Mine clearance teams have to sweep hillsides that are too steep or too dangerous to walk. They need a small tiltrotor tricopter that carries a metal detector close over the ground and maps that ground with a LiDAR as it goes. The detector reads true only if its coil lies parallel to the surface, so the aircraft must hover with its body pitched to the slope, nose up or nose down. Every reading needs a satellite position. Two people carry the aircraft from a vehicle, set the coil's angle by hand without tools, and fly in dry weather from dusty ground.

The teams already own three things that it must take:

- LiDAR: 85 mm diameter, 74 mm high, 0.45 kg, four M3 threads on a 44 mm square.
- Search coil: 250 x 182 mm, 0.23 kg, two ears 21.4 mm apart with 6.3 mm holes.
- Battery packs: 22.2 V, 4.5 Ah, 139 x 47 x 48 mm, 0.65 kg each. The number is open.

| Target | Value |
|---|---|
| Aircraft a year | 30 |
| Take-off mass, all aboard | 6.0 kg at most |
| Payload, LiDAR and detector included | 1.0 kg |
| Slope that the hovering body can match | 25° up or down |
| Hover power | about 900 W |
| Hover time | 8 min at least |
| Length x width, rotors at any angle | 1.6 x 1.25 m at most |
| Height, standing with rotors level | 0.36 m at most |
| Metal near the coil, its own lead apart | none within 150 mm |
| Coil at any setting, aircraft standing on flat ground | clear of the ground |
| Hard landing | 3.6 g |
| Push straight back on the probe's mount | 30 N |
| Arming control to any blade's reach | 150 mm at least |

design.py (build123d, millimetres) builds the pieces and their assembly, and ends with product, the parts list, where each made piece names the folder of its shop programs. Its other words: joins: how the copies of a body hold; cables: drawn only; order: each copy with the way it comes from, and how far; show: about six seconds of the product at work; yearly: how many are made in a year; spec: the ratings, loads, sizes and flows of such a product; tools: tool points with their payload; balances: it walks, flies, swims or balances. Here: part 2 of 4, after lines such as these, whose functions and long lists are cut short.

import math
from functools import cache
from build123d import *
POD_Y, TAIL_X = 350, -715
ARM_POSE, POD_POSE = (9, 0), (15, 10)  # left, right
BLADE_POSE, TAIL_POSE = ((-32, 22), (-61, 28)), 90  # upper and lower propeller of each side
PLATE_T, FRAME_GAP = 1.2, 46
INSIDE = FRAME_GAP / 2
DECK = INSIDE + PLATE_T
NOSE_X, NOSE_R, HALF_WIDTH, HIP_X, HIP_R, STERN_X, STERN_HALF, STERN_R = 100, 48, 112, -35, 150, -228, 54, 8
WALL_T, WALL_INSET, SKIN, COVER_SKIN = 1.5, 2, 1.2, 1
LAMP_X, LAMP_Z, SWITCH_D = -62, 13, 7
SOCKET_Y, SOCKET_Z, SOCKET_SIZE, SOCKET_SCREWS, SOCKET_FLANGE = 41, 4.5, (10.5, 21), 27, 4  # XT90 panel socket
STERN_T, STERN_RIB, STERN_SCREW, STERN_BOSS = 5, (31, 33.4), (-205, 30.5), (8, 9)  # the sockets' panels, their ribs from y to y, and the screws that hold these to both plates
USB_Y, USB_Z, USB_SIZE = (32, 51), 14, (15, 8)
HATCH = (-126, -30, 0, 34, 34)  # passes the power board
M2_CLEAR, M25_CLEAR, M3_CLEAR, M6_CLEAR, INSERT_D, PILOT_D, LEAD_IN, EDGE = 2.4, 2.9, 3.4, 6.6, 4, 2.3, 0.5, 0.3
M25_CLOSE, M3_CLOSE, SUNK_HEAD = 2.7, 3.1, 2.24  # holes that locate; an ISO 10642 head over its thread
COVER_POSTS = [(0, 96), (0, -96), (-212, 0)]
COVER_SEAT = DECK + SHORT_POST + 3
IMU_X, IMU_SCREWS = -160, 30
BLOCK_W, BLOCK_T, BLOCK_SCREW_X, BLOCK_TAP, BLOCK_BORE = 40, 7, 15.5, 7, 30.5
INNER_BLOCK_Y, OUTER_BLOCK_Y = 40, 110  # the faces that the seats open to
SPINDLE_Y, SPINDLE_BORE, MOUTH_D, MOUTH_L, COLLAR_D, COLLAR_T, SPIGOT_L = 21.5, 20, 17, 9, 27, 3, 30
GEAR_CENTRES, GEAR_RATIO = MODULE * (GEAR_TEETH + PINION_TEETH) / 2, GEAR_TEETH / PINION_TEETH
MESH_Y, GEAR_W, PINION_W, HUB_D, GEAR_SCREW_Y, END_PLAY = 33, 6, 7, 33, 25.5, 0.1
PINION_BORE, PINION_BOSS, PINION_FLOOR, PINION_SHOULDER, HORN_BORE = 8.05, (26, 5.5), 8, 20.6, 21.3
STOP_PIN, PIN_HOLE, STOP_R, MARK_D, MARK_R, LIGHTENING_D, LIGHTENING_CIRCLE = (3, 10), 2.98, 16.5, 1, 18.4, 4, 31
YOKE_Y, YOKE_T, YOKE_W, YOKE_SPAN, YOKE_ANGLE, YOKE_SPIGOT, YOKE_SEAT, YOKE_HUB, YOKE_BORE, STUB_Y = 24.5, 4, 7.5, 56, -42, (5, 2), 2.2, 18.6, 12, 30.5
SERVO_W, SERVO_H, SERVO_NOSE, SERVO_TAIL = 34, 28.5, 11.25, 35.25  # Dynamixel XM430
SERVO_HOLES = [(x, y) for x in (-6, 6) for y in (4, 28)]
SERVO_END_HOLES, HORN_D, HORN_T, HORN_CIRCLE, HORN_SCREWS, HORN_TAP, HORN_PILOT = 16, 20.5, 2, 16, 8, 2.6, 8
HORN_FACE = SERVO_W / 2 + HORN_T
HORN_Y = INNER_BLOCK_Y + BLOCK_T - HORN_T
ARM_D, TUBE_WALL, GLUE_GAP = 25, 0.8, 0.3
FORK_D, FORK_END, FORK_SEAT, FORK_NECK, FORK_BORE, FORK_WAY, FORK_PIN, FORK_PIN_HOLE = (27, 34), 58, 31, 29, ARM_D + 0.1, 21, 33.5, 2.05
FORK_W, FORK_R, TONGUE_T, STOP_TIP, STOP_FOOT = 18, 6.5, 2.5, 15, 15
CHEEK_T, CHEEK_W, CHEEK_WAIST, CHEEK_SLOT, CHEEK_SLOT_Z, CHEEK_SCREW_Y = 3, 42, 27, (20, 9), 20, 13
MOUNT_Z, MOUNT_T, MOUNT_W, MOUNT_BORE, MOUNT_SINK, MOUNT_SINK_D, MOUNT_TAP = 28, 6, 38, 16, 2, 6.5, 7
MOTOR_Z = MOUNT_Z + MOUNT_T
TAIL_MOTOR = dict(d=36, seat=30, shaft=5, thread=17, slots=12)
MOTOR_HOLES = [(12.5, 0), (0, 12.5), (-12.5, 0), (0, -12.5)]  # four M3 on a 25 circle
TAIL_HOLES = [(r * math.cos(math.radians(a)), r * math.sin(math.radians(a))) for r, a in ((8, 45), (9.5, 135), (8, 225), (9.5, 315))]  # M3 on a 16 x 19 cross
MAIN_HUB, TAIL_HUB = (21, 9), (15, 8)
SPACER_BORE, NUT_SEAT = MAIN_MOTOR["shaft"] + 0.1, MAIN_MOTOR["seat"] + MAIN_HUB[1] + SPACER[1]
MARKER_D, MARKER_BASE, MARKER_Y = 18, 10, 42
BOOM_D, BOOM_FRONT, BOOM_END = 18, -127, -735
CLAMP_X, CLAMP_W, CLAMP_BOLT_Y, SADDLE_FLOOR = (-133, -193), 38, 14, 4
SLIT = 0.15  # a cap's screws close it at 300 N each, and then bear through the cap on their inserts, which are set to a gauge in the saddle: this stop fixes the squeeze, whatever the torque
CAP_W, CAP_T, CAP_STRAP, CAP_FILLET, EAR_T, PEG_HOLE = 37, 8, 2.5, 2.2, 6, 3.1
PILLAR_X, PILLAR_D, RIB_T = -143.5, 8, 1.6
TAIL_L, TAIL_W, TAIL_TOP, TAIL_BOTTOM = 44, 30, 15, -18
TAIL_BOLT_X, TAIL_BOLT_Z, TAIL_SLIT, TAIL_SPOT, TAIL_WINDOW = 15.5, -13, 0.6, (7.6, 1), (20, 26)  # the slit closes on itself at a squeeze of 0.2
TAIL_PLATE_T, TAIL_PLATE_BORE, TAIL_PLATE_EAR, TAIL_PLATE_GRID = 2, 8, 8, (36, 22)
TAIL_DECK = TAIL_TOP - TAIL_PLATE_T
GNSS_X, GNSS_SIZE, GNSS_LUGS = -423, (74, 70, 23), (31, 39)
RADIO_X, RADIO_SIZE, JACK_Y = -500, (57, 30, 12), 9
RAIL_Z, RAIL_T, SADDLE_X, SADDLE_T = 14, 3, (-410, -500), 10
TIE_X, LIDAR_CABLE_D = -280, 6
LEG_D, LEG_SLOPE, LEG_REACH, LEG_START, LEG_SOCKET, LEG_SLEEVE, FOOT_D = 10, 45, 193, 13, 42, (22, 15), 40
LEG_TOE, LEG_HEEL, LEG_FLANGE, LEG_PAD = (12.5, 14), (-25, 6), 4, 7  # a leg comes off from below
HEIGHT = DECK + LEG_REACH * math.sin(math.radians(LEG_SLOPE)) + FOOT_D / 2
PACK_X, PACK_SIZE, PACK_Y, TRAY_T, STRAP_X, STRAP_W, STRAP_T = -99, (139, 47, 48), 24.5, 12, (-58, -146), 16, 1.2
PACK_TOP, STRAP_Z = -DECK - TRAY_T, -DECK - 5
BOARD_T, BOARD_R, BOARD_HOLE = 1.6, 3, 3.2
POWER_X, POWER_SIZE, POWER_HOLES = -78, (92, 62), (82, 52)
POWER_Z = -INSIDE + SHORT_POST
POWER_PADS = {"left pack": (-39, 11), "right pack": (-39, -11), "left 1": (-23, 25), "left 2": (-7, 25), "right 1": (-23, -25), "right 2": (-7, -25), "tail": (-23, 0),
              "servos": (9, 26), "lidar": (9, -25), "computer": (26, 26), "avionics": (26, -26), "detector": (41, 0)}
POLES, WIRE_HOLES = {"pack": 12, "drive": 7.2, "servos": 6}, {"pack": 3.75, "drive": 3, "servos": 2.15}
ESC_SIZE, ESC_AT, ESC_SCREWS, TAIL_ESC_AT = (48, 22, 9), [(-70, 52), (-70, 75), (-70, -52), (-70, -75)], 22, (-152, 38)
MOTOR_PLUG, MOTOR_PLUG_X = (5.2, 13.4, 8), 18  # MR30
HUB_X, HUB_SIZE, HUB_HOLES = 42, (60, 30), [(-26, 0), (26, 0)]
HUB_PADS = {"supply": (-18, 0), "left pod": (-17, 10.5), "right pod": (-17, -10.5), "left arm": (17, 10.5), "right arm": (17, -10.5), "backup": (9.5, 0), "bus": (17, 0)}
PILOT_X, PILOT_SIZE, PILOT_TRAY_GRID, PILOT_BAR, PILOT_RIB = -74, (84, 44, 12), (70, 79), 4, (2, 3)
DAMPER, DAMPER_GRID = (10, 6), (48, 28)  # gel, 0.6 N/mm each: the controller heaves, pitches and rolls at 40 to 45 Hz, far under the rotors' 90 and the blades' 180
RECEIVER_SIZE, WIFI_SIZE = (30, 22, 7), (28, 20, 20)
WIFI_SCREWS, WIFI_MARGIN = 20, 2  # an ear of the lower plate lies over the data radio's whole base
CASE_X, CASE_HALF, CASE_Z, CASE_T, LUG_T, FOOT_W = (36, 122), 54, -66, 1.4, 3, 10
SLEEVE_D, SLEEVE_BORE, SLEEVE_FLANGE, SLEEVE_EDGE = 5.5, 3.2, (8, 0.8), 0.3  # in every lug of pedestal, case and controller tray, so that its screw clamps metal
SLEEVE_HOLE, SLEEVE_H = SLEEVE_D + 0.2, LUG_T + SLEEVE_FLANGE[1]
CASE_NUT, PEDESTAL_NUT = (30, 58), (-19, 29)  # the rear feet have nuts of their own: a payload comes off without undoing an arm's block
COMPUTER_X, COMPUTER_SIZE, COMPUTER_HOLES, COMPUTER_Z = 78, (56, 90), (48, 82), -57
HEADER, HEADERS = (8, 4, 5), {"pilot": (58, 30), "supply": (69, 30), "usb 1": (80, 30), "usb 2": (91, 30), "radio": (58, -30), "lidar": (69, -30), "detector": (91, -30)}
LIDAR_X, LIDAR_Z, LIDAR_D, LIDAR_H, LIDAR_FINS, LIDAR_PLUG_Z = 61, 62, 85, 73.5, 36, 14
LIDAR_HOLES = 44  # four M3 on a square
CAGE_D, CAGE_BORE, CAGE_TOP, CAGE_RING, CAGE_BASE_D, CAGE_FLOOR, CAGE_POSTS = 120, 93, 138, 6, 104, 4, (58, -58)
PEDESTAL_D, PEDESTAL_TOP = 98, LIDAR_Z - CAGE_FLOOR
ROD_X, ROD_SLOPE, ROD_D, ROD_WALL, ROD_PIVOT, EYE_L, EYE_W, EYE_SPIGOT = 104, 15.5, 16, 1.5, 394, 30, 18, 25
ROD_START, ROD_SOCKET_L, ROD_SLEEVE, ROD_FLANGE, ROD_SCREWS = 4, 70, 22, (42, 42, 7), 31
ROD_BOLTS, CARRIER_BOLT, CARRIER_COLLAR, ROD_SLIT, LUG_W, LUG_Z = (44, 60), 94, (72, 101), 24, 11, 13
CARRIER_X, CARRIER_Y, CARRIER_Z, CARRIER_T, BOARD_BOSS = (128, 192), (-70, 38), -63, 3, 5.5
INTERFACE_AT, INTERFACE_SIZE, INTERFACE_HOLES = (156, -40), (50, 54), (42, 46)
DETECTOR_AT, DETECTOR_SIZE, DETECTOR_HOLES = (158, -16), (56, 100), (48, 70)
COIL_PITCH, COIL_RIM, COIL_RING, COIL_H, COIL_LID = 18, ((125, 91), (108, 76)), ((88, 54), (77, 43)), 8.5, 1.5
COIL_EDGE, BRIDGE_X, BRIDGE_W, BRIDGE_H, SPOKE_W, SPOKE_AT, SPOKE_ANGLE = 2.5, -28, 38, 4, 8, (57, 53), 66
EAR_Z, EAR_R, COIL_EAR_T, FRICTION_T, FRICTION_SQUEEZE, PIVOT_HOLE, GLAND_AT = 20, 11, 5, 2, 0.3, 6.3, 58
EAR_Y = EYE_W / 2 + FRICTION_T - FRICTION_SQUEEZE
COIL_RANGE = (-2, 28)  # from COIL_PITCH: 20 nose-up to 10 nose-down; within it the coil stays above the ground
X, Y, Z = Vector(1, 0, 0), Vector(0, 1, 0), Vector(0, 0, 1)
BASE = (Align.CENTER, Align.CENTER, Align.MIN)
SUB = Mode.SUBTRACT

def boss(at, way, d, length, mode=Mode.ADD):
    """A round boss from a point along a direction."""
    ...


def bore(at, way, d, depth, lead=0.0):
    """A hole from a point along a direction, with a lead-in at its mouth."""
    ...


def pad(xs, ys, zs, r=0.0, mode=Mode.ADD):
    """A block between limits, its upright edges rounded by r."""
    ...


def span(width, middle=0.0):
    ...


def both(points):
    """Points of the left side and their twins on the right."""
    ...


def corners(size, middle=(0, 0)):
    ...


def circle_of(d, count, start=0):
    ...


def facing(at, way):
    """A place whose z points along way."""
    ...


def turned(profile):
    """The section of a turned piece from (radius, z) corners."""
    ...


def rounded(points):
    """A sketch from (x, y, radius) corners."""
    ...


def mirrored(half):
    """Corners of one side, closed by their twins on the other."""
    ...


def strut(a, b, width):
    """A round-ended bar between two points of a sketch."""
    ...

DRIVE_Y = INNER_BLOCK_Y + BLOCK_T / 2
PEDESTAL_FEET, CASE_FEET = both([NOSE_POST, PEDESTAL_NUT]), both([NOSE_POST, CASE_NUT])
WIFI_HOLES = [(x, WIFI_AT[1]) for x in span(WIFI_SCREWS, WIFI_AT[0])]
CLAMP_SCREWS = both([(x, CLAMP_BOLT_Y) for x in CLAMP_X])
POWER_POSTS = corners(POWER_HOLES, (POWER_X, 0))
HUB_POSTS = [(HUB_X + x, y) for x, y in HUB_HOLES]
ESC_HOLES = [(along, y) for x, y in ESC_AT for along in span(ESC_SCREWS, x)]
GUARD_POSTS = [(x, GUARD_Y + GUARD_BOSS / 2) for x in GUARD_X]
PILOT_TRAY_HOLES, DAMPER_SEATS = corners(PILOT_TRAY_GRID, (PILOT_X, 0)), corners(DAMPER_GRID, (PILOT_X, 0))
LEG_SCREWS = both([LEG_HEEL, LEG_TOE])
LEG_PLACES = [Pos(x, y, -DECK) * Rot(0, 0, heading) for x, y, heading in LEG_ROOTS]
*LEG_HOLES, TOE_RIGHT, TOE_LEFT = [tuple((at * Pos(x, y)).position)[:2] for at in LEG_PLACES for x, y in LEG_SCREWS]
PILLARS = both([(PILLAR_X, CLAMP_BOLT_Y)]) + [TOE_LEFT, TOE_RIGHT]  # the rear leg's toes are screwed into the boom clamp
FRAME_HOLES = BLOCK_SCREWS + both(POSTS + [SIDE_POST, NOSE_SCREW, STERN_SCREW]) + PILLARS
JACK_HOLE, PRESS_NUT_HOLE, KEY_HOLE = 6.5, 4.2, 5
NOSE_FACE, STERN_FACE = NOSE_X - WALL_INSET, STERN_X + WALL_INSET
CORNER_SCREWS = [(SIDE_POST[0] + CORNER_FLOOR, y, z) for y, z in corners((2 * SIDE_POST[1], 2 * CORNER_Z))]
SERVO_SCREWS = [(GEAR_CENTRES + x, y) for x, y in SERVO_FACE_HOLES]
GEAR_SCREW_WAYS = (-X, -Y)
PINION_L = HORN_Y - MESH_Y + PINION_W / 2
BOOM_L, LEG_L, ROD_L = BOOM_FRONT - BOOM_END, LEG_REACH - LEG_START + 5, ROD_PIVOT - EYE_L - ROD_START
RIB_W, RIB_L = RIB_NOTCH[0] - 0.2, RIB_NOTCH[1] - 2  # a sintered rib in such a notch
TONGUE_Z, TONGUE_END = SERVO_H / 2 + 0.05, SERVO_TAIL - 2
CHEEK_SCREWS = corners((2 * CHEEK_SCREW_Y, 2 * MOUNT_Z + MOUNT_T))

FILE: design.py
# ---------------------------------------------------------------- Boom
@cache
def make_boom_clamp():
    """A girder between the frame's plates, with two saddles on which caps clamp the boom, and a lip that it is pushed home against"""
    rear = PILLARS[-1][0]
    with BuildPart() as clamp:
        for x in CLAMP_X:
            pad(span(SADDLE_T, x), span(CLAMP_W), (-SLIT / 2, -BOOM_D / 2 - SADDLE_FLOOR), 3)
        boss((BOOM_FRONT + 2, 0, 0), -X, BOOM_D + 4, 4)
        split(bisect_by=Plane.XY.offset(-SLIT / 2), keep=Keep.BOTTOM)
        for x, y in PILLARS:
            boss((x, y, -INSIDE), Z, PILLAR_D, FRAME_GAP)
        for y in span(2 * CLAMP_BOLT_Y):
            with BuildSketch(Plane.XZ.offset(y)):
                Polygon((rear, -INSIDE), (PILLAR_X, -INSIDE), (CLAMP_X[0], -BOOM_D / 2), (CLAMP_X[0], -SLIT / 2), (PILLAR_X, -SLIT / 2), (PILLAR_X, INSIDE), (CLAMP_X[1] + SADDLE_T, -SLIT / 2), (rear, -SLIT / 2), align=None)
                with Locations((PILLAR_X - 18, -6)):
                    Circle(10, mode=SUB)
            extrude(amount=RIB_T / 2, both=True)
        bore((BOOM_FRONT, 0, 0), -X, BOOM_D, BOOM_L)
        bore((BOOM_FRONT, 0, 0), X, BOOM_D - 4, 2)
        for x, y in CLAMP_SCREWS:
            bore((x, y, -SLIT / 2), -Z, INSERT_D, 8)
        for x, y in PILLARS:
            for s in (1, -1):
                bore((x, y, s * INSIDE), -s * Z, INSERT_D, 8)
    return clamp.part


TAIL_PLATE_SCREWS = corners(TAIL_PLATE_GRID)
TAIL_BOLT_HOLES = [(x, TAIL_BOLT_Z, M3_CLEAR) for x in span(2 * TAIL_BOLT_X)] + [(TAIL_BOLT_X, 0, M3_CLOSE)]  # two close the clamp, and the third goes through the boom


@cache
def make_tail_block():
    """Clamps the boom's end and is bolted through it; the tail motor's axis is z."""
    with BuildPart() as block:
        pad(span(TAIL_L), span(TAIL_W), (TAIL_BOTTOM, TAIL_DECK), 3)
        bore((TAIL_L / 2, 0, 0), -X, BOOM_D + 0.05, TAIL_X + TAIL_L / 2 - BOOM_END, LEAD_IN)
        bore((-TAIL_L / 2, 0, 0), X, BOOM_D - 6, TAIL_L, 1)  # this lip stops the boom and keeps the motor's leads off its edge
        pad(span(TAIL_L), span(TAIL_SLIT), (TAIL_BOTTOM, 0), mode=SUB)
        pad(span(TAIL_WINDOW[0]), span(TAIL_WINDOW[1]), (TAIL_BOTTOM, TAIL_DECK), 3, SUB)  # room for the heads of the motor's screws
        pad(span(2 * RIB_L, BOOM_END - TAIL_X + 1), span(RIB_W), (BOOM_D / 2 - 2, BOOM_D / 2 + 1))  # enters the boom's notch, and so lines up the cross bolt's holes
        for x, y in TAIL_PLATE_SCREWS:
            bore((x, y, TAIL_DECK), -Z, INSERT_D, 7)
        for x, z, d in TAIL_BOLT_HOLES:
            bore((x, -TAIL_W / 2, z), Y, d, TAIL_W)
            for s in (1, -1):
                bore((x, s * TAIL_W / 2, z), -s * Y, *TAIL_SPOT)
    return block.part


@cache
def make_tail_plate():
    """The tail motor is screwed to it, and it bears on the block's inserts; four screws from above take both off."""
    with BuildPart() as plate:
        with BuildSketch() as outline:
            Circle(TAIL_MOTOR["d"] / 2 - 1)
            for point in TAIL_PLATE_SCREWS:
                strut((0, 0), point, TAIL_PLATE_EAR)
            fillet([v for v in outline.vertices() if math.hypot(v.X, v.Y) < TAIL_MOTOR["d"] / 2 and abs(v.Y) > 1], 2)
        extrude(amount=TAIL_PLATE_T)
        Hole(TAIL_PLATE_BORE / 2)
        with Locations(*TAIL_HOLES, *TAIL_PLATE_SCREWS):
            Hole(M3_CLEAR / 2)
    return plate.part


GNSS_HOLES = corners((2 * GNSS_LUGS[0], 2 * GNSS_LUGS[1]))
CAP_SCREWS = both([(x, CLAMP_BOLT_Y) for x in SADDLE_X])


@cache
def make_sensor_rail():
    """Carries the satellite receiver and the radio on the boom."""
    with BuildPart() as rail:
        with BuildSketch(Plane.XY.offset(RAIL_Z)):
            for x, y in GNSS_HOLES:
                strut((GNSS_X, 0), (GNSS_X + x, y), 13)
            with Locations(((RADIO_X - 26 + SADDLE_X[0] + 6) / 2, 0)):
                RectangleRounded(SADDLE_X[0] + 6 - RADIO_X + 26, 26, 4)
        extrude(amount=-RAIL_T)
        for x in SADDLE_X:
            pad(span(SADDLE_T, x), span(CLAMP_W), (SLIT / 2, RAIL_Z), 3)
        bore((RADIO_X - 40, 0, 0), X, BOOM_D, 200)
        for x, y in GNSS_HOLES:
            boss((GNSS_X + x, y, RAIL_Z), -Z, 8, 8)
            bore((GNSS_X + x, y, RAIL_Z), -Z, PILOT_D, 8)
        for x, y in CAP_SCREWS:
            bore((x, y, SLIT / 2), Z, INSERT_D, 8)
    return rail.part


@cache
def cap_outline():
    """A strap with two ears, in y and z."""
    r = BOOM_D / 2
    with BuildSketch() as outline:
        Circle(r + CAP_STRAP)
        Rectangle(CAP_W, SLIT + 2 * EAR_T)
        fillet([v for v in outline.vertices() if abs(v.X) < r + CAP_STRAP and 1 < abs(v.Y) < r], CAP_FILLET)
        fillet([v for v in outline.vertices() if abs(v.X) > CAP_W / 2 - 1], 1)
        Circle(r, mode=SUB)
        split(bisect_by=Plane.XZ.offset(SLIT / 2))
    return outline.sketch


@cache
def make_rail_cap():
    """Closes a saddle on the boom; a dowel in its crown enters a hole there and holds it against turning and sliding"""
    with BuildPart() as cap:
        extrude(Plane.YZ * cap_outline(), CAP_T / 2, both=True)
        bore((0, 0, 0), -Z, PIN_HOLE, BOOM_D)
        with Locations(*both([(0, CLAMP_BOLT_Y)])):
            Hole(M3_CLEAR / 2)
    return cap.part


@cache
def make_satellite_receiver():
    with BuildPart() as unit:
        pad(span(GNSS_SIZE[0]), span(GNSS_SIZE[1]), (0, GNSS_SIZE[2]), 10)
        fillet(unit.edges().group_by(Axis.Z)[-1], 3)
        with BuildSketch():
            for point in GNSS_HOLES:
                strut((0, 0), point, 13)
        extrude(amount=LUG_T)
        for x, y in GNSS_HOLES:
            bore((x, y, 0), Z, M3_CLEAR, LUG_T)
    return unit.part


@cache
def make_radio():
    length, width, height = RADIO_SIZE
    with BuildPart() as radio:
        pad(span(length), span(width), (0, 4), 1)
        pad((-length / 2, 8), span(width - 2), (4, height), 1)
        pad((length / 2 - 8, length / 2 - 2), span(20), (4, height - 1))
        for s in (1, -1):
            bore((-length / 2, s * JACK_Y, height / 2), X, SMA_D, 2)
    return radio.part


SMA_D, JACK_L, JACK_GRIP, KNUCKLE_Z, STEM_D = 6.35, 10, 4, 16, 6


@cache
def make_radio_jack():
    """SMA jack, 1/4-36."""
    with BuildPart() as jack:
        Cylinder(SMA_D / 2, JACK_L, align=BASE)
    return jack.part


def aerial(way, length, panel=False):
    """A stub aerial whose whip leaves its knuckle along way; it screws onto an SMA jack, or has a stem for a panel."""
    with BuildPart() as whip:
        Cylinder(4.5, KNUCKLE_Z + 4, align=BASE)
        boss((0, 0, KNUCKLE_Z), way, 6.5, length)
        chamfer(whip.edges().sort_by(Axis((0, 0, 0), way))[-1], 1.2)
        if panel:
            boss((0, 0, 0), -Z, STEM_D, JACK_L)
        else:
            bore((0, 0, 0), Z, SMA_D, JACK_GRIP)
    return whip.part


@cache
def make_marker_ball():
    with BuildPart() as marker:
        Cylinder(MARKER_BASE / 2, 3, align=BASE)
        with Locations((0, 0, MARKER_D / 2 + 1)):
            Sphere(MARKER_D / 2)
    return marker.part


@cache
def make_cable_tie():
    """Round the boom and the LiDAR's cable."""
    with BuildPart() as tie:
        with BuildSketch(Plane.YZ):
            for grow, mode in ((1.2, Mode.ADD), (0, SUB)):
                Circle(BOOM_D / 2 + grow, mode=mode)
                with Locations((0, BOOM_D / 2)):
                    SlotOverall(2 * (LIDAR_CABLE_D + 1.5 + grow), LIDAR_CABLE_D + 3 + 2 * grow, rotation=90, mode=mode)
        extrude(amount=1.8, both=True)
        pad(span(5), span(4.5, -BOOM_D / 2 - 2.6), span(5))
    return tie.part


# ---------------------------------------------------------------- Legs, packs, computer
LEG_WAY = Vector(math.cos(math.radians(LEG_SLOPE)), 0, -math.sin(math.radians(LEG_SLOPE)))


@cache
def make_leg_socket():
    """A tapered sleeve with a collar at its mouth, braced by two struts to the toes and a keel to the heels."""
    (toe, spread), (heel, half), boss_r = LEG_TOE, LEG_HEEL, 4.5
    brace, covered = LEG_WAY * (LEG_SOCKET - 6), (LEG_PLACES[0].inverse() * Pos(-BLOCK_SCREW_X, DRIVE_Y)).position
    with BuildPart() as socket:
        add(Solid.make_cone(LEG_SLEEVE[0] / 2, LEG_SLEEVE[1] / 2, LEG_SOCKET, Plane((0, 0, 0), z_dir=LEG_WAY)))
        boss(LEG_WAY * LEG_SOCKET, -LEG_WAY, LEG_SLEEVE[1] + 3, 5)
        for s in (1, -1):
            foot = Vector(toe + 4, s * (spread - 7), -1)
            boss(foot, brace + s * 4 * Y - foot, 5, (brace - foot).length)
        with BuildSketch(Plane.XZ):
            Polygon((heel - 1, -1), (heel - 1, -LEG_PAD), (heel + 3, -LEG_PAD - 1), (brace.X - 6, brace.Z - 5), (0, -1), align=None)
        extrude(amount=half - 3.2, both=True)
        split(bisect_by=Plane.XY, keep=Keep.BOTTOM)
        extrude(rounded(mirrored([(toe + 7.5, spread - 6, 3), (toe + 3, spread + 5.5, boss_r), (heel - boss_r, half + 4, 4)])), -LEG_FLANGE)
        pad((heel - boss_r, 0), span(2 * half + 8), (0, -LEG_PAD), 4)
        for x, y in LEG_SCREWS:
            boss((x, y, 0), -Z, 2 * boss_r - 1, LEG_PAD)
            bore((x, y, 0), -Z, M3_CLEAR, LEG_PAD)
            bore((x, y, -LEG_PAD), -Z, 6.2, 6)
        with BuildSketch():  # room for the head of the drive block's screw, on either side
            strut(*both([(covered.X, covered.Y)]), 6.6)
        extrude(amount=-2, mode=SUB)
        bore(LEG_WAY * LEG_SOCKET, -LEG_WAY, LEG_D + GLUE_GAP, LEG_SOCKET - LEG_START, LEAD_IN)
    return socket.part


FOOT_FLAT, FOOT_TIP, FOOT_FLOOR = 19, -19.6, -5


@cache
def make_foot():
    with BuildPart() as foot:
        Sphere(FOOT_D / 2)
        split(bisect_by=Plane.XY.offset(FOOT_FLAT), keep=Keep.BOTTOM)
        split(bisect_by=Plane.XY.offset(FOOT_TIP))  # parted off here
        bore((0, 0, FOOT_FLAT), -Z, LEG_D + GLUE_GAP, FOOT_FLAT - FOOT_FLOOR)
    return foot.part


PACK_HALF, PACK_PLAY = PACK_Y + PACK_SIZE[1] / 2, 1.5


@cache
def make_pack_tray():
    """Ribs under the frame for two packs, with end stops and bridges for the straps"""
    length, stop = PACK_SIZE[0] + PACK_PLAY, PACK_TOP - 8
    with BuildPart() as tray:
        pad(span(length + 4, PACK_X), span(2 * PACK_HALF), (-DECK, stop), 1)
        pad(span(length, PACK_X), span(2 * PACK_HALF), (-DECK, stop), mode=SUB)
        for y, width in ((POWER_HOLES[1] / 2, 2 * SKIN), (PACK_HALF - 5, SKIN)):
            for s in (1, -1):
                pad(span(length, PACK_X), span(width, s * y), (-DECK, PACK_TOP))
        for x in STRAP_X:
            pad(span(STRAP_W + 1, x), span(2 * PACK_HALF), (STRAP_Z, STRAP_Z - RIB_T))
            pad(span(RIB_T, x), span(2 * PACK_HALF), (STRAP_Z, PACK_TOP))
            pad(span(STRAP_W + 1, x), span(2 * PACK_HALF), (-DECK, STRAP_Z), mode=SUB)
        pad((PACK_X - length, PACK_X - length / 2), span(26), (-DECK, stop), mode=SUB)  # these three clear the legs' sockets
        for s in (1, -1):
            pad((PACK_X + length / 2 - 3, 0), (s * (POWER_HOLES[1] / 2 + 3), s * PACK_HALF), (-DECK, stop), mode=SUB)
        for x, y in POWER_POSTS:
            boss((x, y, -DECK), -Z, 9.4, TRAY_T)
            bore((x, y, -DECK), -Z, M3_CLEAR, TRAY_T)
            bore((x, y, -DECK - LUG_T), -Z, 6.4, TRAY_T - LUG_T)
    return tray.part


@cache
def make_pack():
    with BuildPart() as pack:
        Box(*PACK_SIZE)
        fillet(pack.edges().filter_by(Axis.X), 3)
    return pack.part


@cache
def make_pack_strap():
    top, bottom = STRAP_Z, PACK_TOP - PACK_SIZE[2]
    with BuildPart() as strap:
        with BuildSketch(Plane.YZ):
            with Locations((0, (top + bottom) / 2)):
                RectangleRounded(2 * (PACK_HALF + STRAP_T), top - bottom + 2 * STRAP_T, STRAP_T)
                Rectangle(2 * PACK_HALF, top - bottom, mode=SUB)
        extrude(amount=STRAP_W / 2, both=True)
    return strap.part


COMPUTER_SCREWS = corners(COMPUTER_HOLES, (COMPUTER_X, 0))
CASE_PORT = (-35, -38)  # y and z of the detector leads' way out


@cache
def make_computer_case():
    x0, x1 = CASE_X
    with BuildPart() as case:
        pad(CASE_X, span(2 * CASE_HALF), (CASE_Z, -DECK), 3)
        with BuildSketch(Plane.XY.offset(-DECK)):
            for x, y in CASE_FEET:
                strut((x, y), (max(x, x0 + 6), math.copysign(min(abs(y), CASE_HALF - 3), y)), FOOT_W)
        extrude(amount=-LUG_T)
        pad((x0 + CASE_T, x1 - CASE_T), span(2 * (CASE_HALF - CASE_T)), (CASE_Z + CASE_T, -DECK - CASE_T), 1.5, SUB)
        pad((x0 + CASE_T, NOSE_X - 2), span(2 * (CASE_HALF - CASE_T)), (-DECK - CASE_T, -DECK), mode=SUB)
        for x, y in COMPUTER_SCREWS:
            boss((x, y, CASE_Z), Z, 7, COMPUTER_Z - CASE_Z)
            bore((x, y, CASE_Z), Z, PILOT_D, COMPUTER_Z - CASE_Z)
            bore((x, y, -DECK), -Z, 6.5, CASE_T)
        with BuildSketch(Plane.XY.offset(CASE_Z)):  # air inlet
            with Locations((COMPUTER_X, 0)), GridLocations(1, 8, 1, 8):
                SlotOverall(40, 3.5)
        extrude(amount=CASE_T, mode=SUB)
        with BuildSketch(Plane.YZ.offset(x0)):  # air outlet
            with Locations((0, (CASE_Z - DECK) / 2)), GridLocations(8, 1, 8, 1):
                SlotOverall(24, 3.5, rotation=90)
        extrude(amount=CASE_T, mode=SUB)
        bore((x1, *CASE_PORT), -X, 12, CASE_T, LEAD_IN)
        for x, y in CASE_FEET:
            bore((x, y, -DECK), -Z, SLEEVE_HOLE, LUG_T)
    return case.part


def board(size, holes):
    with BuildPart() as bare:
        with BuildSketch():
            RectangleRounded(*size, BOARD_R)
        extrude(amount=BOARD_T)
        with Locations(*holes):
            Hole(BOARD_HOLE / 2)
    return bare.part


@cache
def make_power_board():
    with BuildPart() as bare:
        add(board(POWER_SIZE, corners(POWER_HOLES)))
        for kind, angle, names in (("pack", 90, ("left pack", "right pack")), ("drive", 0, ("left 1", "left 2", "right 1", "right 2")), ("drive", 90, ("tail",)), ("servos", 0, ("servos",))):
            with Locations(*[POWER_PADS[name] for name in names]), PolarLocations(POLES[kind] / 2, 2, angle):
                Hole(WIRE_HOLES[kind] / 2)  # the heavy wires are soldered through the board
    return bare.part


@cache
def make_servo_board():
    with BuildPart() as bare:
        add(board(HUB_SIZE, HUB_HOLES))
        with Locations(HUB_PADS["supply"]), PolarLocations(POLES["servos"] / 2, 2, 90):
            Hole(WIRE_HOLES["servos"] / 2)
    return bare.part


@cache
def make_interface_board():
    return board(INTERFACE_SIZE, corners(INTERFACE_HOLES))


HEADER_TOP, HEADER_PLUG = BOARD_T + HEADER[2] + 1, 3


@cache
def make_computer():
    with BuildPart() as computer:
        add(board(COMPUTER_SIZE, corners(COMPUTER_HOLES)))
        pad((-22, 14), span(40), (BOARD_T, 5))  # heat sink
        with Locations((-4, 0, 5)), GridLocations(1, 4.8, 1, 9):
            Box(36, 1.4, 7, align=BASE)
        pad(span(30, -4), span(30), (12, 19), 3)  # fan
        bore((-4, 0, 19), -Z, 28, 6)
        boss((-4, 0, 13), Z, 13, 5.5)
        for x, y in HEADERS.values():  # every port is a keyed header that opens upward
            pad(span(HEADER[0] + 1.6, x - COMPUTER_X), span(HEADER[1] + 1.6, y), (BOARD_T, HEADER_TOP))
            pad(span(HEADER[0], x - COMPUTER_X), span(HEADER[1], y), (HEADER_TOP - HEADER[2], HEADER_TOP), mode=SUB)
    return computer.part


def plug(size, proud):
    """A plug that goes into its socket below z = 0."""
    with BuildPart() as body:
        pad(span(size[0] + PLUG_GRIP), span(size[1] + PLUG_GRIP), (-HEADER[2], proud))
        chamfer(body.edges().group_by(Axis.Z)[0], LEAD_IN)
    return body.part


@cache
def make_detector_board():
    with BuildPart() as detector:
        add(board(DETECTOR_SIZE, corners(DETECTOR_HOLES)))
        pad(span(34), span(44), (BOARD_T, 7), 1)  # screening can
        for x in (-12, 0, 12):
            boss((x, 38, BOARD_T), Z, 8, 9)
        pad(span(26), (-46, -36), (BOARD_T, 9))
        pad((19, DETECTOR_SIZE[0] / 2), span(16), (BOARD_T, 9))  # the coil's socket
    return detector.part


def module(size, fins=0):
    """A cased electronic unit on z = 0, with cooling fins on its middle."""
    with BuildPart() as unit:
        pad(span(size[0]), span(size[1]), (0, size[2]), 2)
        if fins:
            with Locations((0, 0, size[2])), GridLocations(size[0] / 2 / fins, 1, fins, 1):
                Box(size[0] / 4 / fins, size[1], 5, mode=SUB)
    return unit.part


@cache
def make_speed_controller():
    """Its metal base is screwed to the lower plate, which sheds its heat."""
    with BuildPart() as controller:
        add(module(ESC_SIZE, 6))
        for x in span(ESC_SCREWS):
            bore((x, 0, 0), Z, 2.5, 5)
        pad(span(MOTOR_PLUG[0], MOTOR_PLUG_X), span(MOTOR_PLUG[1]), (ESC_SIZE[2] - HEADER[2], ESC_SIZE[2]), mode=SUB)
    return controller.part


@cache
def make_controller_tray():
    """Carries the flight controller's dampers across the upper plate's hatch, on a ribbed frame that is thirty times as stiff as they"""
    (length, width), middle = PILOT_TRAY_GRID, (PILOT_X, 0)
    with BuildPart() as tray:
        with BuildSketch():
            with Locations(middle), GridLocations(length, 1, 2, 1):
                Rectangle(PILOT_BAR, width)
            with Locations(middle), GridLocations(1, DAMPER_GRID[1], 1, 2):
                Rectangle(length, PILOT_BAR)
            with Locations(*PILOT_TRAY_HOLES, *DAMPER_SEATS):
                Circle((DAMPER[0] + 1) / 2)
        extrude(amount=LUG_T)
        with BuildSketch(Plane.XY.offset(LUG_T)), Locations(middle), GridLocations(length, 1, 2, 1):
            Rectangle(PILOT_RIB[0], width - SLEEVE_FLANGE[0] - 1)
        extrude(amount=PILOT_RIB[1])
        with BuildSketch(), Locations(middle):  # these ribs hang in the hatch
            with GridLocations(length, 1, 2, 1):
                Rectangle(PILOT_RIB[0], 2 * (HATCH[3] - 2))
            with GridLocations(1, DAMPER_GRID[1], 1, 2):
                Rectangle(length, PILOT_RIB[0])
        extrude(amount=-PILOT_RIB[1])
        with Locations(*PILOT_TRAY_HOLES):
            Hole(SLEEVE_HOLE / 2)
    return tray.part


@cache
def make_damper():
    with BuildPart() as damper:
        Cylinder(DAMPER[0] / 2, DAMPER[1], align=BASE)
    return damper.part


@cache
def make_data_radio():
    """Two screws through its base hold it to the lower plate, which sheds its heat."""
    with BuildPart() as radio:
        add(module(WIFI_SIZE, 5))
        for x in span(WIFI_SCREWS):
            bore((x, 0, 0), Z, M3_CLEAR, LUG_T)
            bore((x, 0, LUG_T), Z, 6.2, WIFI_SIZE[2])
    return radio.part


@cache
def make_imu():
    with BuildPart() as imu:
        add(module((24, 38, 11)))
        for s in (1, -1):
            bore((0, s * IMU_SCREWS / 2, 0), Z, 2.5, 6)
    return imu.part


@cache
def make_pack_socket():
    """XT90 panel socket, fitted from within, ready wired: the wall's outside is z = 0, the mouth looks to +z."""
    with BuildPart() as socket:
        pad(span(SOCKET_SIZE[1]), span(SOCKET_SIZE[0]), (-12, 2), 1)
        pad(span(SOCKET_SCREWS + 6), span(SOCKET_SIZE[0] + 2), (-STERN_T - SOCKET_FLANGE, -STERN_T), 3)
        pad(span(SOCKET_SIZE[1] - 2), span(SOCKET_SIZE[0] - 2), (-7, 2), 1, SUB)
        with GridLocations(SOCKET_SCREWS, 1, 2, 1):
            Hole(1.25)
    return socket.part


PLUG_L, PLUG_GRIP = 12, 0.04


@cache
def make_pack_plug():
    with BuildPart() as plug:
        pad(span(SOCKET_SIZE[1] - 2 + PLUG_GRIP), span(SOCKET_SIZE[0] - 2 + PLUG_GRIP), (-7, 2), 1)
        pad(span(SOCKET_SIZE[1]), span(SOCKET_SIZE[0]), (2, PLUG_L), 2)
    return plug.part


def grommet(hole, way, wall):
    r, inside = hole / 2, way / 2
    with BuildPart() as ring:
        revolve(turned([(inside, 1.5), (r + 1, 1.5), (r + 2, 0), (r, 0), (r, -wall), (r + 2, -wall), (r + 1, -wall - 1.5), (inside, -wall - 1.5)]), Axis.Z)
    return ring.part


@cache
def make_usb_socket():
    with BuildPart() as socket:
        pad(span(USB_SIZE[0]), span(USB_SIZE[1]), (-10, 1.5))
        pad(span(USB_SIZE[0] + 2.5), span(USB_SIZE[1] + 3), (0, 1.5), 1)
        pad(span(12), span(4.5), (-8, 1.5), mode=SUB)  # USB-A
    return socket.part


@cache
def make_usb_stick():
    with BuildPart() as stick:
        pad(span(12 + PLUG_GRIP), span(4.5 + PLUG_GRIP), (-8, 5))
        pad(span(15), span(7), (5, 27), 2)
    return stick.part


@cache
def make_panel_button():
    """The arming switch, and the status lamp of the same series."""
    with BuildPart() as switch:
        revolve(turned([(0, -14), (SWITCH_D / 2, -14), (SWITCH_D / 2, 0), (5, 0), (5, 1.8), (3.5, 1.8), (3.5, 4), (2.5, 5), (0, 5)]), Axis.Z)
    return switch.part


@cache
def make_switch_nut():
    with BuildPart() as nut:
        with BuildSketch():
            RegularPolygon(5, 6, major_radius=False)
            Circle(SWITCH_D / 2, mode=SUB)
        extrude(amount=2)
    return nut.part


# ---------------------------------------------------------------- LiDAR
LIDAR_SCREWS = corners((LIDAR_HOLES, LIDAR_HOLES))
LIDAR_WINDOW = (22, 53)

def lidar_windows(reach):
    """What is left open between the LiDAR's four screws"""
    with BuildSketch() as windows:
        Circle(reach)
        with PolarLocations(LIDAR_D / 2, 4, 45):
            SlotOverall(LIDAR_D - LIDAR_HOLES, 14, mode=SUB)
    return windows.sketch


@cache
def make_pedestal():
    front = NOSE_X - 1
    with BuildPart() as pedestal:
        with BuildSketch(Plane.XY.offset(DECK)):
            for x, y in PEDESTAL_FEET:
                strut((x, y), (LIDAR_X, 0), FOOT_W)
        extrude(amount=LUG_T)
        for wall, lid, mode in ((0, 0, Mode.ADD), (SKIN, LUG_T, SUB)):
            with BuildSketch(Plane.XY.offset(DECK)):
                with Locations((LIDAR_X, 0)):
                    Circle(PEDESTAL_D / 2 - wall)
                Rectangle(2 * (front - wall), 2 * PEDESTAL_D, mode=Mode.INTERSECT)
            extrude(amount=PEDESTAL_TOP - DECK - lid, mode=mode)
        for x, y in PEDESTAL_FEET:  # a rib on each foot
            way = Vector(x - LIDAR_X, y)
            with BuildSketch(Plane((LIDAR_X, 0, DECK + LUG_T), x_dir=way, z_dir=way.cross(Z))):
                Polygon((PEDESTAL_D / 2 - 1, -1), (way.length - 5, -1), (way.length - 5, 1), (PEDESTAL_D / 2 - 1, 14), align=None)
            extrude(amount=LUG_T / 2, both=True)
        for x, y in PEDESTAL_FEET:
            bore((x, y, DECK), Z, SLEEVE_HOLE, LUG_T)
        for x, y in LIDAR_SCREWS:
            bore((LIDAR_X + x, y, PEDESTAL_TOP), -Z, M3_CLEAR, 5)
        extrude(Pos(LIDAR_X, 0, PEDESTAL_TOP) * lidar_windows(front - LIDAR_X - 3), -LUG_T, mode=SUB)
    return pedestal.part


@cache
def make_cage():
    """Guards the LiDAR, which stands on its floor at z = 0."""
    top, r = CAGE_TOP - LIDAR_Z, CAGE_BORE / 2
    with BuildPart() as cage:
        with BuildSketch(Plane.XZ):
            with Locations(((CAGE_D / 2 + r) / 2, top - CAGE_RING / 2)):
                RectangleRounded(CAGE_D / 2 - r, CAGE_RING, 2)
        revolve(axis=Axis.Z)
        revolve(turned([(0, -CAGE_FLOOR), (CAGE_BASE_D / 2 - 1, -CAGE_FLOOR), (CAGE_BASE_D / 2, 1 - CAGE_FLOOR), (CAGE_BASE_D / 2, 5), (CAGE_BASE_D / 2 - 1, 6), (r - 2, 6), (r - 2, 0), (0, 0)]), Axis.Z)
        extrude(lidar_windows(LIDAR_D / 2 - 2), -CAGE_FLOOR, mode=SUB)
        for inner, outer, low, high in ((r + 2, CAGE_D / 2 - 2, top - CAGE_RING, top - WALL_T), (r - 2 + WALL_T, CAGE_BASE_D / 2 - WALL_T, -CAGE_FLOOR, 6 - WALL_T)):  # both rings are cored from below
            revolve(turned([(inner, low), (outer, low), (outer, high), (inner, high)]), Axis.Z, mode=SUB)
        for angle, width in [(a, 10) for a in CAGE_POSTS] + [(180, 30)]:
            with BuildSketch(Plane.XZ.rotated((0, 0, angle))):
                Polygon((r - 1, -CAGE_FLOOR), (CAGE_BASE_D / 2 - 2.5, -CAGE_FLOOR), (CAGE_BASE_D / 2 - 2.5, 1), (CAGE_D / 2 - 5, top - 1), (r + 1.5, top - 1), (r - 1, 1), align=None)
            extrude(amount=width / 2, both=True)
        bore((-r + 5, 0, LIDAR_PLUG_Z), -X, 18, 20)  # for the LiDAR's plug
        with Locations(*LIDAR_SCREWS):
            Hole(M3_CLEAR / 2, 5)
    return cage.part


@cache
def make_lidar_base():
    with BuildPart() as base:
        Cylinder(LIDAR_D / 2, LIDAR_WINDOW[0], align=BASE)
        with Locations((0, 0, 4)), PolarLocations(LIDAR_D / 2, LIDAR_FINS - 5, -150, 310):
            Box(7, 3.6, LIDAR_WINDOW[0], align=BASE, mode=SUB)
        bore((-LIDAR_D / 2, 0, LIDAR_PLUG_Z), X, 12, 8)
        for x, y in LIDAR_SCREWS:
            bore((x, y, 0), Z, 3, 7)
    return base.part


@cache
def make_lidar_window():
    with BuildPart() as window:
        with Locations((0, 0, LIDAR_WINDOW[0])):
            Cylinder(LIDAR_D / 2 - 3, LIDAR_WINDOW[1] - LIDAR_WINDOW[0], align=BASE)
    return window.part


@cache
def make_lidar_cap():
    low, r = LIDAR_WINDOW[1], LIDAR_D / 2
    with BuildPart() as cap:
        revolve(turned([(0, low), (r - 2, low), (r - 2, low + 4), (r - 10, low + 11), (13, low + 13), (13, LIDAR_H - 3), (4, LIDAR_H - 3), (3, LIDAR_H - 4.5), (0, LIDAR_H - 4.5)]), Axis.Z)
        for k in range(LIDAR_FINS):
            inner = 12 if k % 2 else 22
            with BuildSketch(Plane.XZ.rotated((0, 0, 360 * k / LIDAR_FINS))):
                Polygon((inner, low + 1), (r, low + 1), (r, LIDAR_H - 6), (r - 4, LIDAR_H), (inner + 2, LIDAR_H), (inner, LIDAR_H - 4), align=None)
            extrude(amount=0.8, both=True)
    return cap.part


LIDAR_PLUG_L = 46


@cache
def make_lidar_plug():
    with BuildPart() as plug:
        revolve(turned([(0, -8), (6, -8), (6, 1), (7.5, 1), (7.5, 12), (8.3, 12.5), (8.3, 17.5), (7.5, 18), (7.5, 28), (6.8, 28), (6.8, 30), (7.5, 30), (7, LIDAR_PLUG_L - 4), (4.5, LIDAR_PLUG_L), (0, LIDAR_PLUG_L)]), Axis.Z)
    return plug.part


# ---------------------------------------------------------------- Metal detector
ROD = Pos(ROD_X, 0, 0) * Rot(0, ROD_SLOPE, 0)  # x runs down the rod
ROD_WAY = (ROD * Pos(1, 0, 0)).position - ROD.position


def on_rod(along, y=0.0, z=0.0):
    return (ROD * Pos(along, y, z)).position


def rod_clamp(start, end, bolts, slit_from):
    """A sleeve on the rod, slit on top, with a pair of lugs for each screw."""
    with BuildPart() as sleeve:
        boss((start, 0, 0), X, ROD_SLEEVE, end - start)
        for along in bolts:
            pad(span(9, along), span(LUG_W), (0, LUG_Z))
            boss((along, -LUG_W / 2, LUG_Z), Y, 9, LUG_W)
            bore((along, -LUG_W, LUG_Z), Y, M3_CLEAR, 2 * LUG_W)
        pad((slit_from, end), span(1.5), (0, 2 * LUG_Z), mode=SUB)
    return ROD * sleeve.part


@cache
def make_rod_socket():
    width, height, thick = ROD_FLANGE
    with BuildPart() as socket:
        add(rod_clamp(-10, ROD_SOCKET_L, ROD_BOLTS, ROD_SLIT))
        split(bisect_by=Plane.YZ.offset(NOSE_FACE + 1))
        with BuildSketch(Plane.YZ.offset(NOSE_FACE)):
            RectangleRounded(width, height, 5)
        extrude(amount=thick)
        root = NOSE_FACE + thick
        with BuildSketch(Plane.XZ):  # ribs
            Polygon((root, height / 2), (root, -height / 2), *[(p.X, p.Z) for p in (on_rod(34, 0, -10), on_rod(22, 0, 10))], align=None)
        extrude(amount=2, both=True)
        bore(on_rod(ROD_SOCKET_L), -ROD_WAY, ROD_D + 0.05, ROD_SOCKET_L - ROD_START, LEAD_IN)
        bore(on_rod(ROD_START), ROD_WAY, ROD_D + 0.3, ROD_SLIT - ROD_START)  # free where the sleeve can't open
        add(ROD * Solid.make_box(2 * RIB_L, RIB_W, 3, Plane((ROD_START - RIB_L, -RIB_W / 2, ROD_D / 2 - 2))))  # enters the rod's notch
        for y, z in corners((ROD_SCREWS, ROD_SCREWS)):
            bore((NOSE_FACE, y, z), X, M3_CLEAR, thick)
    return socket.part


INTERFACE_SCREWS, DETECTOR_SCREWS = corners(INTERFACE_HOLES, INTERFACE_AT), corners(DETECTOR_HOLES, DETECTOR_AT)
INTERFACE_Z, DETECTOR_Z = CARRIER_Z + BOARD_BOSS, CARRIER_Z - CARRIER_T - BOARD_BOSS


@cache
def make_board_carrier():
    """An open frame for the detector's boards, hung from the rod."""
    (x0, x1), (y0, y1) = CARRIER_X, CARRIER_Y
    with BuildPart() as carrier:
        pad(CARRIER_X, CARRIER_Y, (CARRIER_Z, CARRIER_Z - CARRIER_T), 3)
        for ys in ((y0 + 10, -8), (8, y1 - 8)):
            pad((x0 + 12, x1 - 19), ys, (CARRIER_Z, CARRIER_Z - CARRIER_T), 3, SUB)
        with BuildSketch(Plane.YZ.offset(x1 - 7)):  # front beam
            Polygon((y0 + 3, CARRIER_Z), (y1 - 3, CARRIER_Z), (y1 - 3, CARRIER_Z + 6), (7, CARRIER_Z + 30), (-7, CARRIER_Z + 30), (y0 + 3, CARRIER_Z + 10), align=None)
        extrude(amount=CARRIER_T)
        with BuildSketch(Plane.XZ):  # hanger
            Polygon((x0 + 20, CARRIER_Z), (x1, CARRIER_Z), *[(p.X, p.Z) for p in (on_rod(CARRIER_COLLAR[1] - 1, 0, -9), on_rod(CARRIER_COLLAR[0] + 1, 0, -9))], align=None)
        extrude(amount=CARRIER_T / 2, both=True)
        add(rod_clamp(*CARRIER_COLLAR, [CARRIER_BOLT], CARRIER_COLLAR[0]))
        bore(on_rod(CARRIER_COLLAR[1]), -ROD_WAY, ROD_D + 0.05, 40, LEAD_IN)
        for points, z, way in ((INTERFACE_SCREWS, INTERFACE_Z, -Z), (DETECTOR_SCREWS, DETECTOR_Z, Z)):
            for x, y in points:
                boss((x, y, z), way, 6.5, BOARD_BOSS + CARRIER_T)
                bore((x, y, z), way, PILOT_D, BOARD_BOSS + CARRIER_T)
    return carrier.part


@cache
def make_rod_eye():
    """The rod's end; the coil's pivot is y."""
    with BuildPart() as eye:
        with BuildSketch(Plane.YZ.offset(-EYE_L)):
            Circle(ROD_D / 2 + 1)
        extrude(amount=EYE_L - 12)
        with BuildSketch(Plane.XZ):
            strut((-10, 0), (0, 0), 2 * EAR_R - 2)
        extrude(amount=EYE_W / 2, both=True)
        for angle, s in zip(COIL_RANGE, (1, -1)):  # a horn meets the coil's bridge at either end of its range
            with BuildSketch(Plane.XZ.rotated((0, angle - COIL_PITCH - ROD_SLOPE, 0))):
                Polygon(*[(0, -EAR_R + 3), (s * 7, BRIDGE_H - EAR_Z), (s * 11, BRIDGE_H - EAR_Z), (s * 8, 0)][::s], align=None)
            extrude(amount=EYE_W / 4, both=True)
        boss((-EYE_L, 0, 0), -X, ROD_D - 2 * ROD_WALL - GLUE_GAP, EYE_SPIGOT)
        chamfer(eye.edges().sort_by(Axis.X)[0], LEAD_IN)
        pad((-EYE_L - RIB_L, -EYE_L), span(RIB_W), (0, ROD_D / 2))  # enters the rod's notch
        bore((-EYE_L - EYE_SPIGOT, 0, 0), X, ROD_D / 2, EYE_SPIGOT + 10)
        bore((0, -EYE_W, 0), Y, PIVOT_HOLE, 2 * EYE_W)
    return eye.part


@cache
def make_friction_washer():
    with BuildPart() as washer:
        Cylinder(EAR_R - 1.5, FRICTION_T, align=BASE)
        Hole(M6_CLEAR / 2)
    return washer.part


def oval_ring(ring):
    with BuildSketch() as band:
        Ellipse(*ring[0])
        Ellipse(*ring[1], mode=SUB)
    return band.sketch


@cache
def coil_outline():
    """Rim, inner ring, bridge and spokes."""
    with BuildSketch() as webs:
        with Locations((BRIDGE_X, 0)):
            Rectangle(BRIDGE_W, 2 * COIL_RIM[0][1])
        for s in (1, -1):
            with Locations((s * (COIL_RING[0][0] + COIL_RIM[1][0]) / 2, 0)):
                Rectangle(30, SPOKE_W)
            with Locations((SPOKE_AT[0], s * SPOKE_AT[1])):
                Rectangle(36, SPOKE_W, rotation=s * SPOKE_ANGLE)
        Ellipse(COIL_RIM[0][0] - 4, COIL_RIM[0][1] - 4, mode=Mode.INTERSECT)
    with BuildSketch() as outline:
        add([oval_ring(COIL_RIM), oval_ring(COIL_RING), webs.sketch])
        sharp = [v for v in outline.vertices() if abs(v.Y) > 1]
        fillet(sharp, 3)
    return outline.sketch


@cache
def make_coil_shell():
    """A stock search coil, nulled, screened and potted by its maker; its top is z = 0."""
    with BuildPart() as shell:
        extrude(coil_outline(), -COIL_H)
        fillet(shell.edges().group_by(Axis.Z)[-1], COIL_EDGE)
        with BuildSketch(Plane.YZ.offset(BRIDGE_X)):  # raised bridge
            Trapezoid(2 * COIL_RIM[1][1], BRIDGE_H, 20, align=(Align.CENTER, Align.MIN))
        extrude(amount=BRIDGE_W / 2 - COIL_EDGE - 0.5, both=True)
        for s in (1, -1):
            with BuildSketch(Plane.XZ.offset(-s * (EAR_Y + COIL_EAR_T / 2))):
                Polygon((BRIDGE_X - 15, 1), (BRIDGE_X + 15, 1), (BRIDGE_X + EAR_R - 0.3, EAR_Z + 2), (BRIDGE_X - EAR_R + 0.3, EAR_Z + 2), align=None)
                with Locations((BRIDGE_X, EAR_Z)):
                    Circle(EAR_R)
                    Circle(PIVOT_HOLE / 2, mode=SUB)
            extrude(amount=COIL_EAR_T / 2, both=True)
        with Locations((BRIDGE_X, GLAND_AT, BRIDGE_H)):  # strain relief of the lead
            Cone(8, 4.5, 12, align=BASE)
    return shell.part


@cache
def make_coil_lid():
    with BuildPart() as lid:
        extrude(coil_outline(), COIL_LID)
    return lid.part


# ---------------------------------------------------------------- Standard parts
CAP_HEADS = {2: (3.8, 2, 1.5), 2.5: (4.5, 2.5, 2), 3: (5.5, 3, 2.5)}  # across, high, key
BUTTON_HEADS = {2.5: (4.7, 1.4, 1.5), 3: (5.7, 1.65, 2)}
NUTS = {3: (5.5, 2.4, 4), 5: (8, 4.7, 6.2), 6: (10, 5.2, 7)}  # across flats, hexagon, overall
WASHERS = {3: (3.2, 7, 0.5), 5: (5.3, 10, 1), 6: (6.4, 12, 1.6)}
PAN_HEADS = {2.2: (4.2, 1.8), 2.9: (5.5, 2.4)}


@cache
def standard(name):
    kind, size = name.split()
    d, length = (*map(float, size.lstrip("M").split("x")), 0)[:2]
    r = d / 2
    shank = [(0, -length), (r - 0.12 * d, -length), (r, 0.12 * d - length)]
    with BuildPart() as part:
        if kind in ("ISO4762", "ISO7380"):
            across, high, key = {"ISO4762": CAP_HEADS, "ISO7380": BUTTON_HEADS}[kind][d]
            head = {"ISO4762": [(r, 0), (across / 2, 0), (across / 2, 0.9 * high), (0.45 * across, high)],
                    "ISO7380": [(r, 0), (across / 2, 0), (across / 2, 0.25), (0.42 * across, 0.55 * high), (0.24 * across, high)]}[kind]
            revolve(turned(shank + head + [(0, high)]), Axis.Z)
            with BuildSketch(Plane.XY.offset(high)):
                RegularPolygon(key / 2, 6, major_radius=False)
            extrude(amount=-0.4 * d, mode=SUB)
        elif kind == "ISO10642":
            head = SUNK_HEAD * r
            revolve(turned(shank + [(r, r - head), (head, 0), (0, 0)]), Axis.Z)
            with BuildSketch():
                RegularPolygon(BUTTON_HEADS[d][2] / 2, 6, major_radius=False)
            extrude(amount=-0.4 * d, mode=SUB)
        elif kind == "ISO2338":
            Cylinder(r, length, align=BASE)
            chamfer(part.edges().filter_by(GeomType.CIRCLE), 0.1 * d)
        elif kind == "TAPPING":
            across, high = PAN_HEADS[d]
            revolve(turned([(0, -length), (0.1 * d, -length), (r, 0.8 * d - length), (r, 0), (across / 2, 0), (across / 2, 0.55 * high), (0.33 * across, high), (0, high)]), Axis.Z)
            for size in ((d, 0.6), (0.6, d)):
                pad(span(size[0]), span(size[1]), (high / 2, high), mode=SUB)
        elif kind in ("ISO10511", "ISO4017"):
            flats, hexagon, overall = NUTS[d]
            with BuildSketch():
                RegularPolygon(flats / 2, 6, major_radius=False)
            extrude(amount=4 if length else hexagon)
            if length:
                revolve(turned(shank + [(r, 0), (0, 0)]), Axis.Z)
            else:
                Cylinder(0.46 * flats, overall, align=BASE)
                Hole(r)
        elif kind == "DIN315":
            Cone(6, 4.9, 7.8, align=BASE)
            with BuildSketch(Plane.XZ):
                Polygon((-5, 2.8), (5, 2.8), (15, 11), (15, 13.8), (10, 15.6), (4, 7.8), (-4, 7.8), (-10, 15.6), (-15, 13.8), (-15, 11), align=None)
            extrude(amount=1.2, both=True)
            Hole(r)
        elif kind == "ISO7089":
            Cylinder(WASHERS[d][1] / 2, WASHERS[d][2], align=BASE)
            Hole(WASHERS[d][0] / 2)
        elif kind == "INSERT":
            boss((0, 0, 0), -Z, d + 1, length)
            Hole(r)
        elif kind == "CLINCH":
            Cylinder(3.15, 1.5, align=BASE)
            boss((0, 0, 0), -Z, PRESS_NUT_HOLE, 0.9)
            Hole(r)
    return part.part


def bearing_ring(size, outer):
    """The inner ring of a thin-section bearing, or the outer one with the balls and seals."""
    inside, outside = (size[0] + 2.5, size[1]) if outer else (size[0], size[0] + 2.1)
    with BuildPart() as ring:
        Cylinder(outside / 2, size[2], align=BASE)
        Hole(inside / 2)
    return ring.part


# ---------------------------------------------------------------- Places, in the airframe
AIR = Pos(0, 0, HEIGHT)
FLIP, ALONG_Y, ALONG_X, FLATS_AHEAD = Rot(180, 0, 0), Rot(-90, 0, 0), Rot(0, 90, 0), Rot(0, 0, -90)
SIDES, SIDE_NAMES = (Location(), FLIP), ("left", "right")  # the right side is the left one turned over
ARMS = [Rot(0, angle, 0) * side for side, angle in zip(SIDES, ARM_POSE)]
TIPS = [arm * Pos(0, POD_Y, 0) for arm in ARMS]
PODS = [tip * Rot(angle, 0, 0) for tip, angle in zip(TIPS, POD_POSE)]
ENDS = [pod * end for k, pod in enumerate(PODS) for end in (SIDES[k], SIDES[1 - k])]  # left upper, left lower, right upper, right lower
MOTORS = [end * Pos(0, 0, MOTOR_Z) for end in ENDS]
HUBS = [motor * Pos(0, 0, NUT_SEAT - MAIN_HUB[1] / 2) * SIDES[k % 2] * Rot(0, 0, BLADE_POSE[k // 2][k % 2]) for k, motor in enumerate(MOTORS)]
SPINDLES = [arm * Pos(0, SPINDLE_Y, 0) * ALONG_Y for arm in ARMS]
CHEEKS = [pod * Plane((s * HORN_FACE, 0, 0), x_dir=Y, z_dir=s * X).location for pod in PODS for s in (1, -1)]
SEATS = [side * Pos(0, y, 0) * turn for side in SIDES for y, turn in ((INNER_BLOCK_Y, ALONG_Y), (OUTER_BLOCK_Y, Rot(90, 0, 0)))]
DRIVE_BLOCKS, OUTER_BLOCKS = SEATS[::2], SEATS[1::2]
YOKES = [side * Pos(GEAR_CENTRES, YOKE_Y, 0) * ALONG_Y * Rot(0, 0, YOKE_ANGLE) for side in SIDES]
ARM_SERVOS = [side * Pos(GEAR_CENTRES, HORN_Y + HORN_FACE, 0) * Rot(0, 0, -90) for side in SIDES]
HORNS = [servo * Rot(s * angle * GEAR_RATIO, 0, 0) for servo, angle, s in zip(ARM_SERVOS, ARM_POSE, (1, -1))]
PINIONS = [horn * Pos(HORN_FACE, 0, 0) * ALONG_X for horn in HORNS]
TAIL = Pos(TAIL_X, 0, 0)
TAIL_BASE = TAIL * Pos(0, 0, TAIL_TOP)
TAIL_SEAT = TAIL_BASE * Pos(0, 0, TAIL_MOTOR["seat"])
RADIO = Pos(RADIO_X, 0, RAIL_Z)
JACKS = [RADIO * Pos(2 - RADIO_SIZE[0] / 2, s * JACK_Y, RADIO_SIZE[2] / 2) * Rot(0, -90, 0) for s in (1, -1)]
LIDAR = Pos(LIDAR_X, 0, LIDAR_Z)
SOCKETS = [Pos(STERN_FACE, s * SOCKET_Y, SOCKET_Z) * Rot(0, -90, 0) for s in (1, -1)]
USB_PORTS = [Plane((NOSE_FACE, y, USB_Z), x_dir=Y, z_dir=X).location for y in USB_Y]
PIVOT = Pos(on_rod(ROD_PIVOT))
COIL = PIVOT * Rot(0, -COIL_PITCH, 0) * Pos(-BRIDGE_X, 0, -EAR_Z)
ROD_CLAMPS = [ROD * Pos(along, 0, LUG_Z) * Rot(90, 0, 0) for along in (*ROD_BOLTS, CARRIER_BOLT)]
TAIL_BOLTS = [TAIL * Pos(x, 0, z) * Rot(90, 0, 0) for x, z, _ in TAIL_BOLT_HOLES]
TAIL_SPOTS = [Pos(0, 0, TAIL_W / 2 - TAIL_SPOT[1]), FLIP * Pos(0, 0, TAIL_W / 2 - TAIL_SPOT[1])]  # under head and nut
BOOM_CAPS, RAIL_CAPS = [Pos(x, 0, 0) * FLIP for x in CLAMP_X], [Pos(x, 0, 0) for x in SADDLE_X]
UPPER_SCREWS = [p for p in FRAME_HOLES if p not in PEDESTAL_FEET]
LOWER_SCREWS = [p for p in FRAME_HOLES if p not in CASE_FEET + [TOE_LEFT, TOE_RIGHT]]
PILOT_DECK = DECK + LUG_T


def above(points, z):
    return [Pos(x, y, z) for x, y in points]


def below(points, z):
    return [Pos(x, y, z) * FLIP for x, y in points]


def within(places, *inner):
    return [place * at for place in places for at in inner]


def copies(shape, *places):
    return [AIR * at * shape for at in places or [Location()]]


# Fasteners: name, standard, places. Machine screws without a lock nut go in with medium thread locker; the clinch nuts are the hardened stainless kind, for hard sheet.
FASTENERS = {
    "Upper screw": ("ISO7380 M3x6", above(UPPER_SCREWS, DECK)),
    "Lower screw": ("ISO7380 M3x6", below(LOWER_SCREWS, -DECK)),
    "Corner screw": ("ISO7380 M3x8", [facing(at, X) for at in CORNER_SCREWS]),
    "Pedestal nut": ("CLINCH M3", below(both([PEDESTAL_NUT]), INSIDE)),
    "Pedestal screw": ("ISO7380 M3x10", above(PEDESTAL_FEET, DECK + SLEEVE_H)),
    "Case nut": ("CLINCH M3", above(both([CASE_NUT]), -INSIDE)),
    "Case screw": ("ISO7380 M3x10", below(CASE_FEET, -DECK - SLEEVE_H)),
    "Radio nut": ("CLINCH M3", above(WIFI_HOLES, -INSIDE)),
    "Radio screw": ("ISO7380 M3x6", below(WIFI_HOLES, -DECK - LUG_T)),
    "Post screw": ("ISO7380 M3x5", below(COVER_POSTS, INSIDE) + below(HUB_POSTS, -DECK)),
    "Cover screw": ("ISO7380 M3x8", above(COVER_POSTS, COVER_SEAT)),
    "Board screw": ("ISO7380 M3x6", above(POWER_POSTS + HUB_POSTS, POWER_Z + BOARD_T)),
    "Tray screw": ("ISO7380 M3x8", below(POWER_POSTS, -DECK - LUG_T)),
    "Hatch nut": ("CLINCH M3", below(PILOT_TRAY_HOLES, INSIDE)),
    "Hatch screw": ("ISO7380 M3x8", above(PILOT_TRAY_HOLES, DECK + SLEEVE_H)),
    "Controller screw": ("ISO7380 M2.5x5", below(ESC_HOLES, -DECK)),
    "Servo screw": ("ISO10642 M2.5x10", within(DRIVE_BLOCKS, *below(SERVO_SCREWS, 0))),
    "Stop pin": ("ISO2338 3x10", within(DRIVE_BLOCKS, Pos(GEAR_CENTRES - STOP_R, 0, BLOCK_T - STOP_PIN[1]))),
    "Pinion pin": ("ISO2338 3x10", within(PINIONS, Pos(0, STOP_R, PINION_L - STOP_PIN[1]))),
    "Pinion screw": ("ISO4762 M2x10", within(PINIONS, *above(circle_of(HORN_CIRCLE, HORN_SCREWS), PINION_FLOOR))),
    "Yoke screw": ("ISO7380 M3x25", within(YOKES, *below(circle_of(YOKE_SPAN, 2), 0))),
    "Gear screw": ("ISO10642 M3x8", within(SPINDLES, *[facing(out * HUB_D / 2 + Z * (GEAR_SCREW_Y - SPINDLE_Y), out) for out in GEAR_SCREW_WAYS])),
    "Guard screw": ("TAPPING 2.9x6.5", below(both(GUARD_POSTS), -DECK)),
    "Fork pin": ("ISO2338 2x6", within(TIPS, facing((-FORK_WAY / 2, -FORK_PIN, 0), -X))),
    "Fork screw": ("ISO7380 M2.5x6", within(within(TIPS, Location(), Rot(0, 180, 0)), *[Pos(x, y, TONGUE_Z + TONGUE_T) for x, y in SERVO_HOLES])),
    "Marker screw": ("ISO7380 M2.5x6", within(TIPS, *[facing((0, SERVO_TAIL + 3, s * SERVO_END_HOLES / 2), Y) for s in (1, -1)])),
    "Horn screw": ("ISO4762 M2x5", within(CHEEKS, *above(circle_of(HORN_CIRCLE, HORN_SCREWS), CHEEK_T))),
    "Cheek screw": ("ISO7380 M3x8", within(CHEEKS, *above(CHEEK_SCREWS, CHEEK_T))),
    "Motor screw": ("ISO7380 M3x8", within(ENDS, *below(MOTOR_HOLES, MOUNT_Z + MOUNT_SINK))),
    "Propeller washer": ("ISO7089 M6", within(MOTORS, Pos(0, 0, NUT_SEAT))),
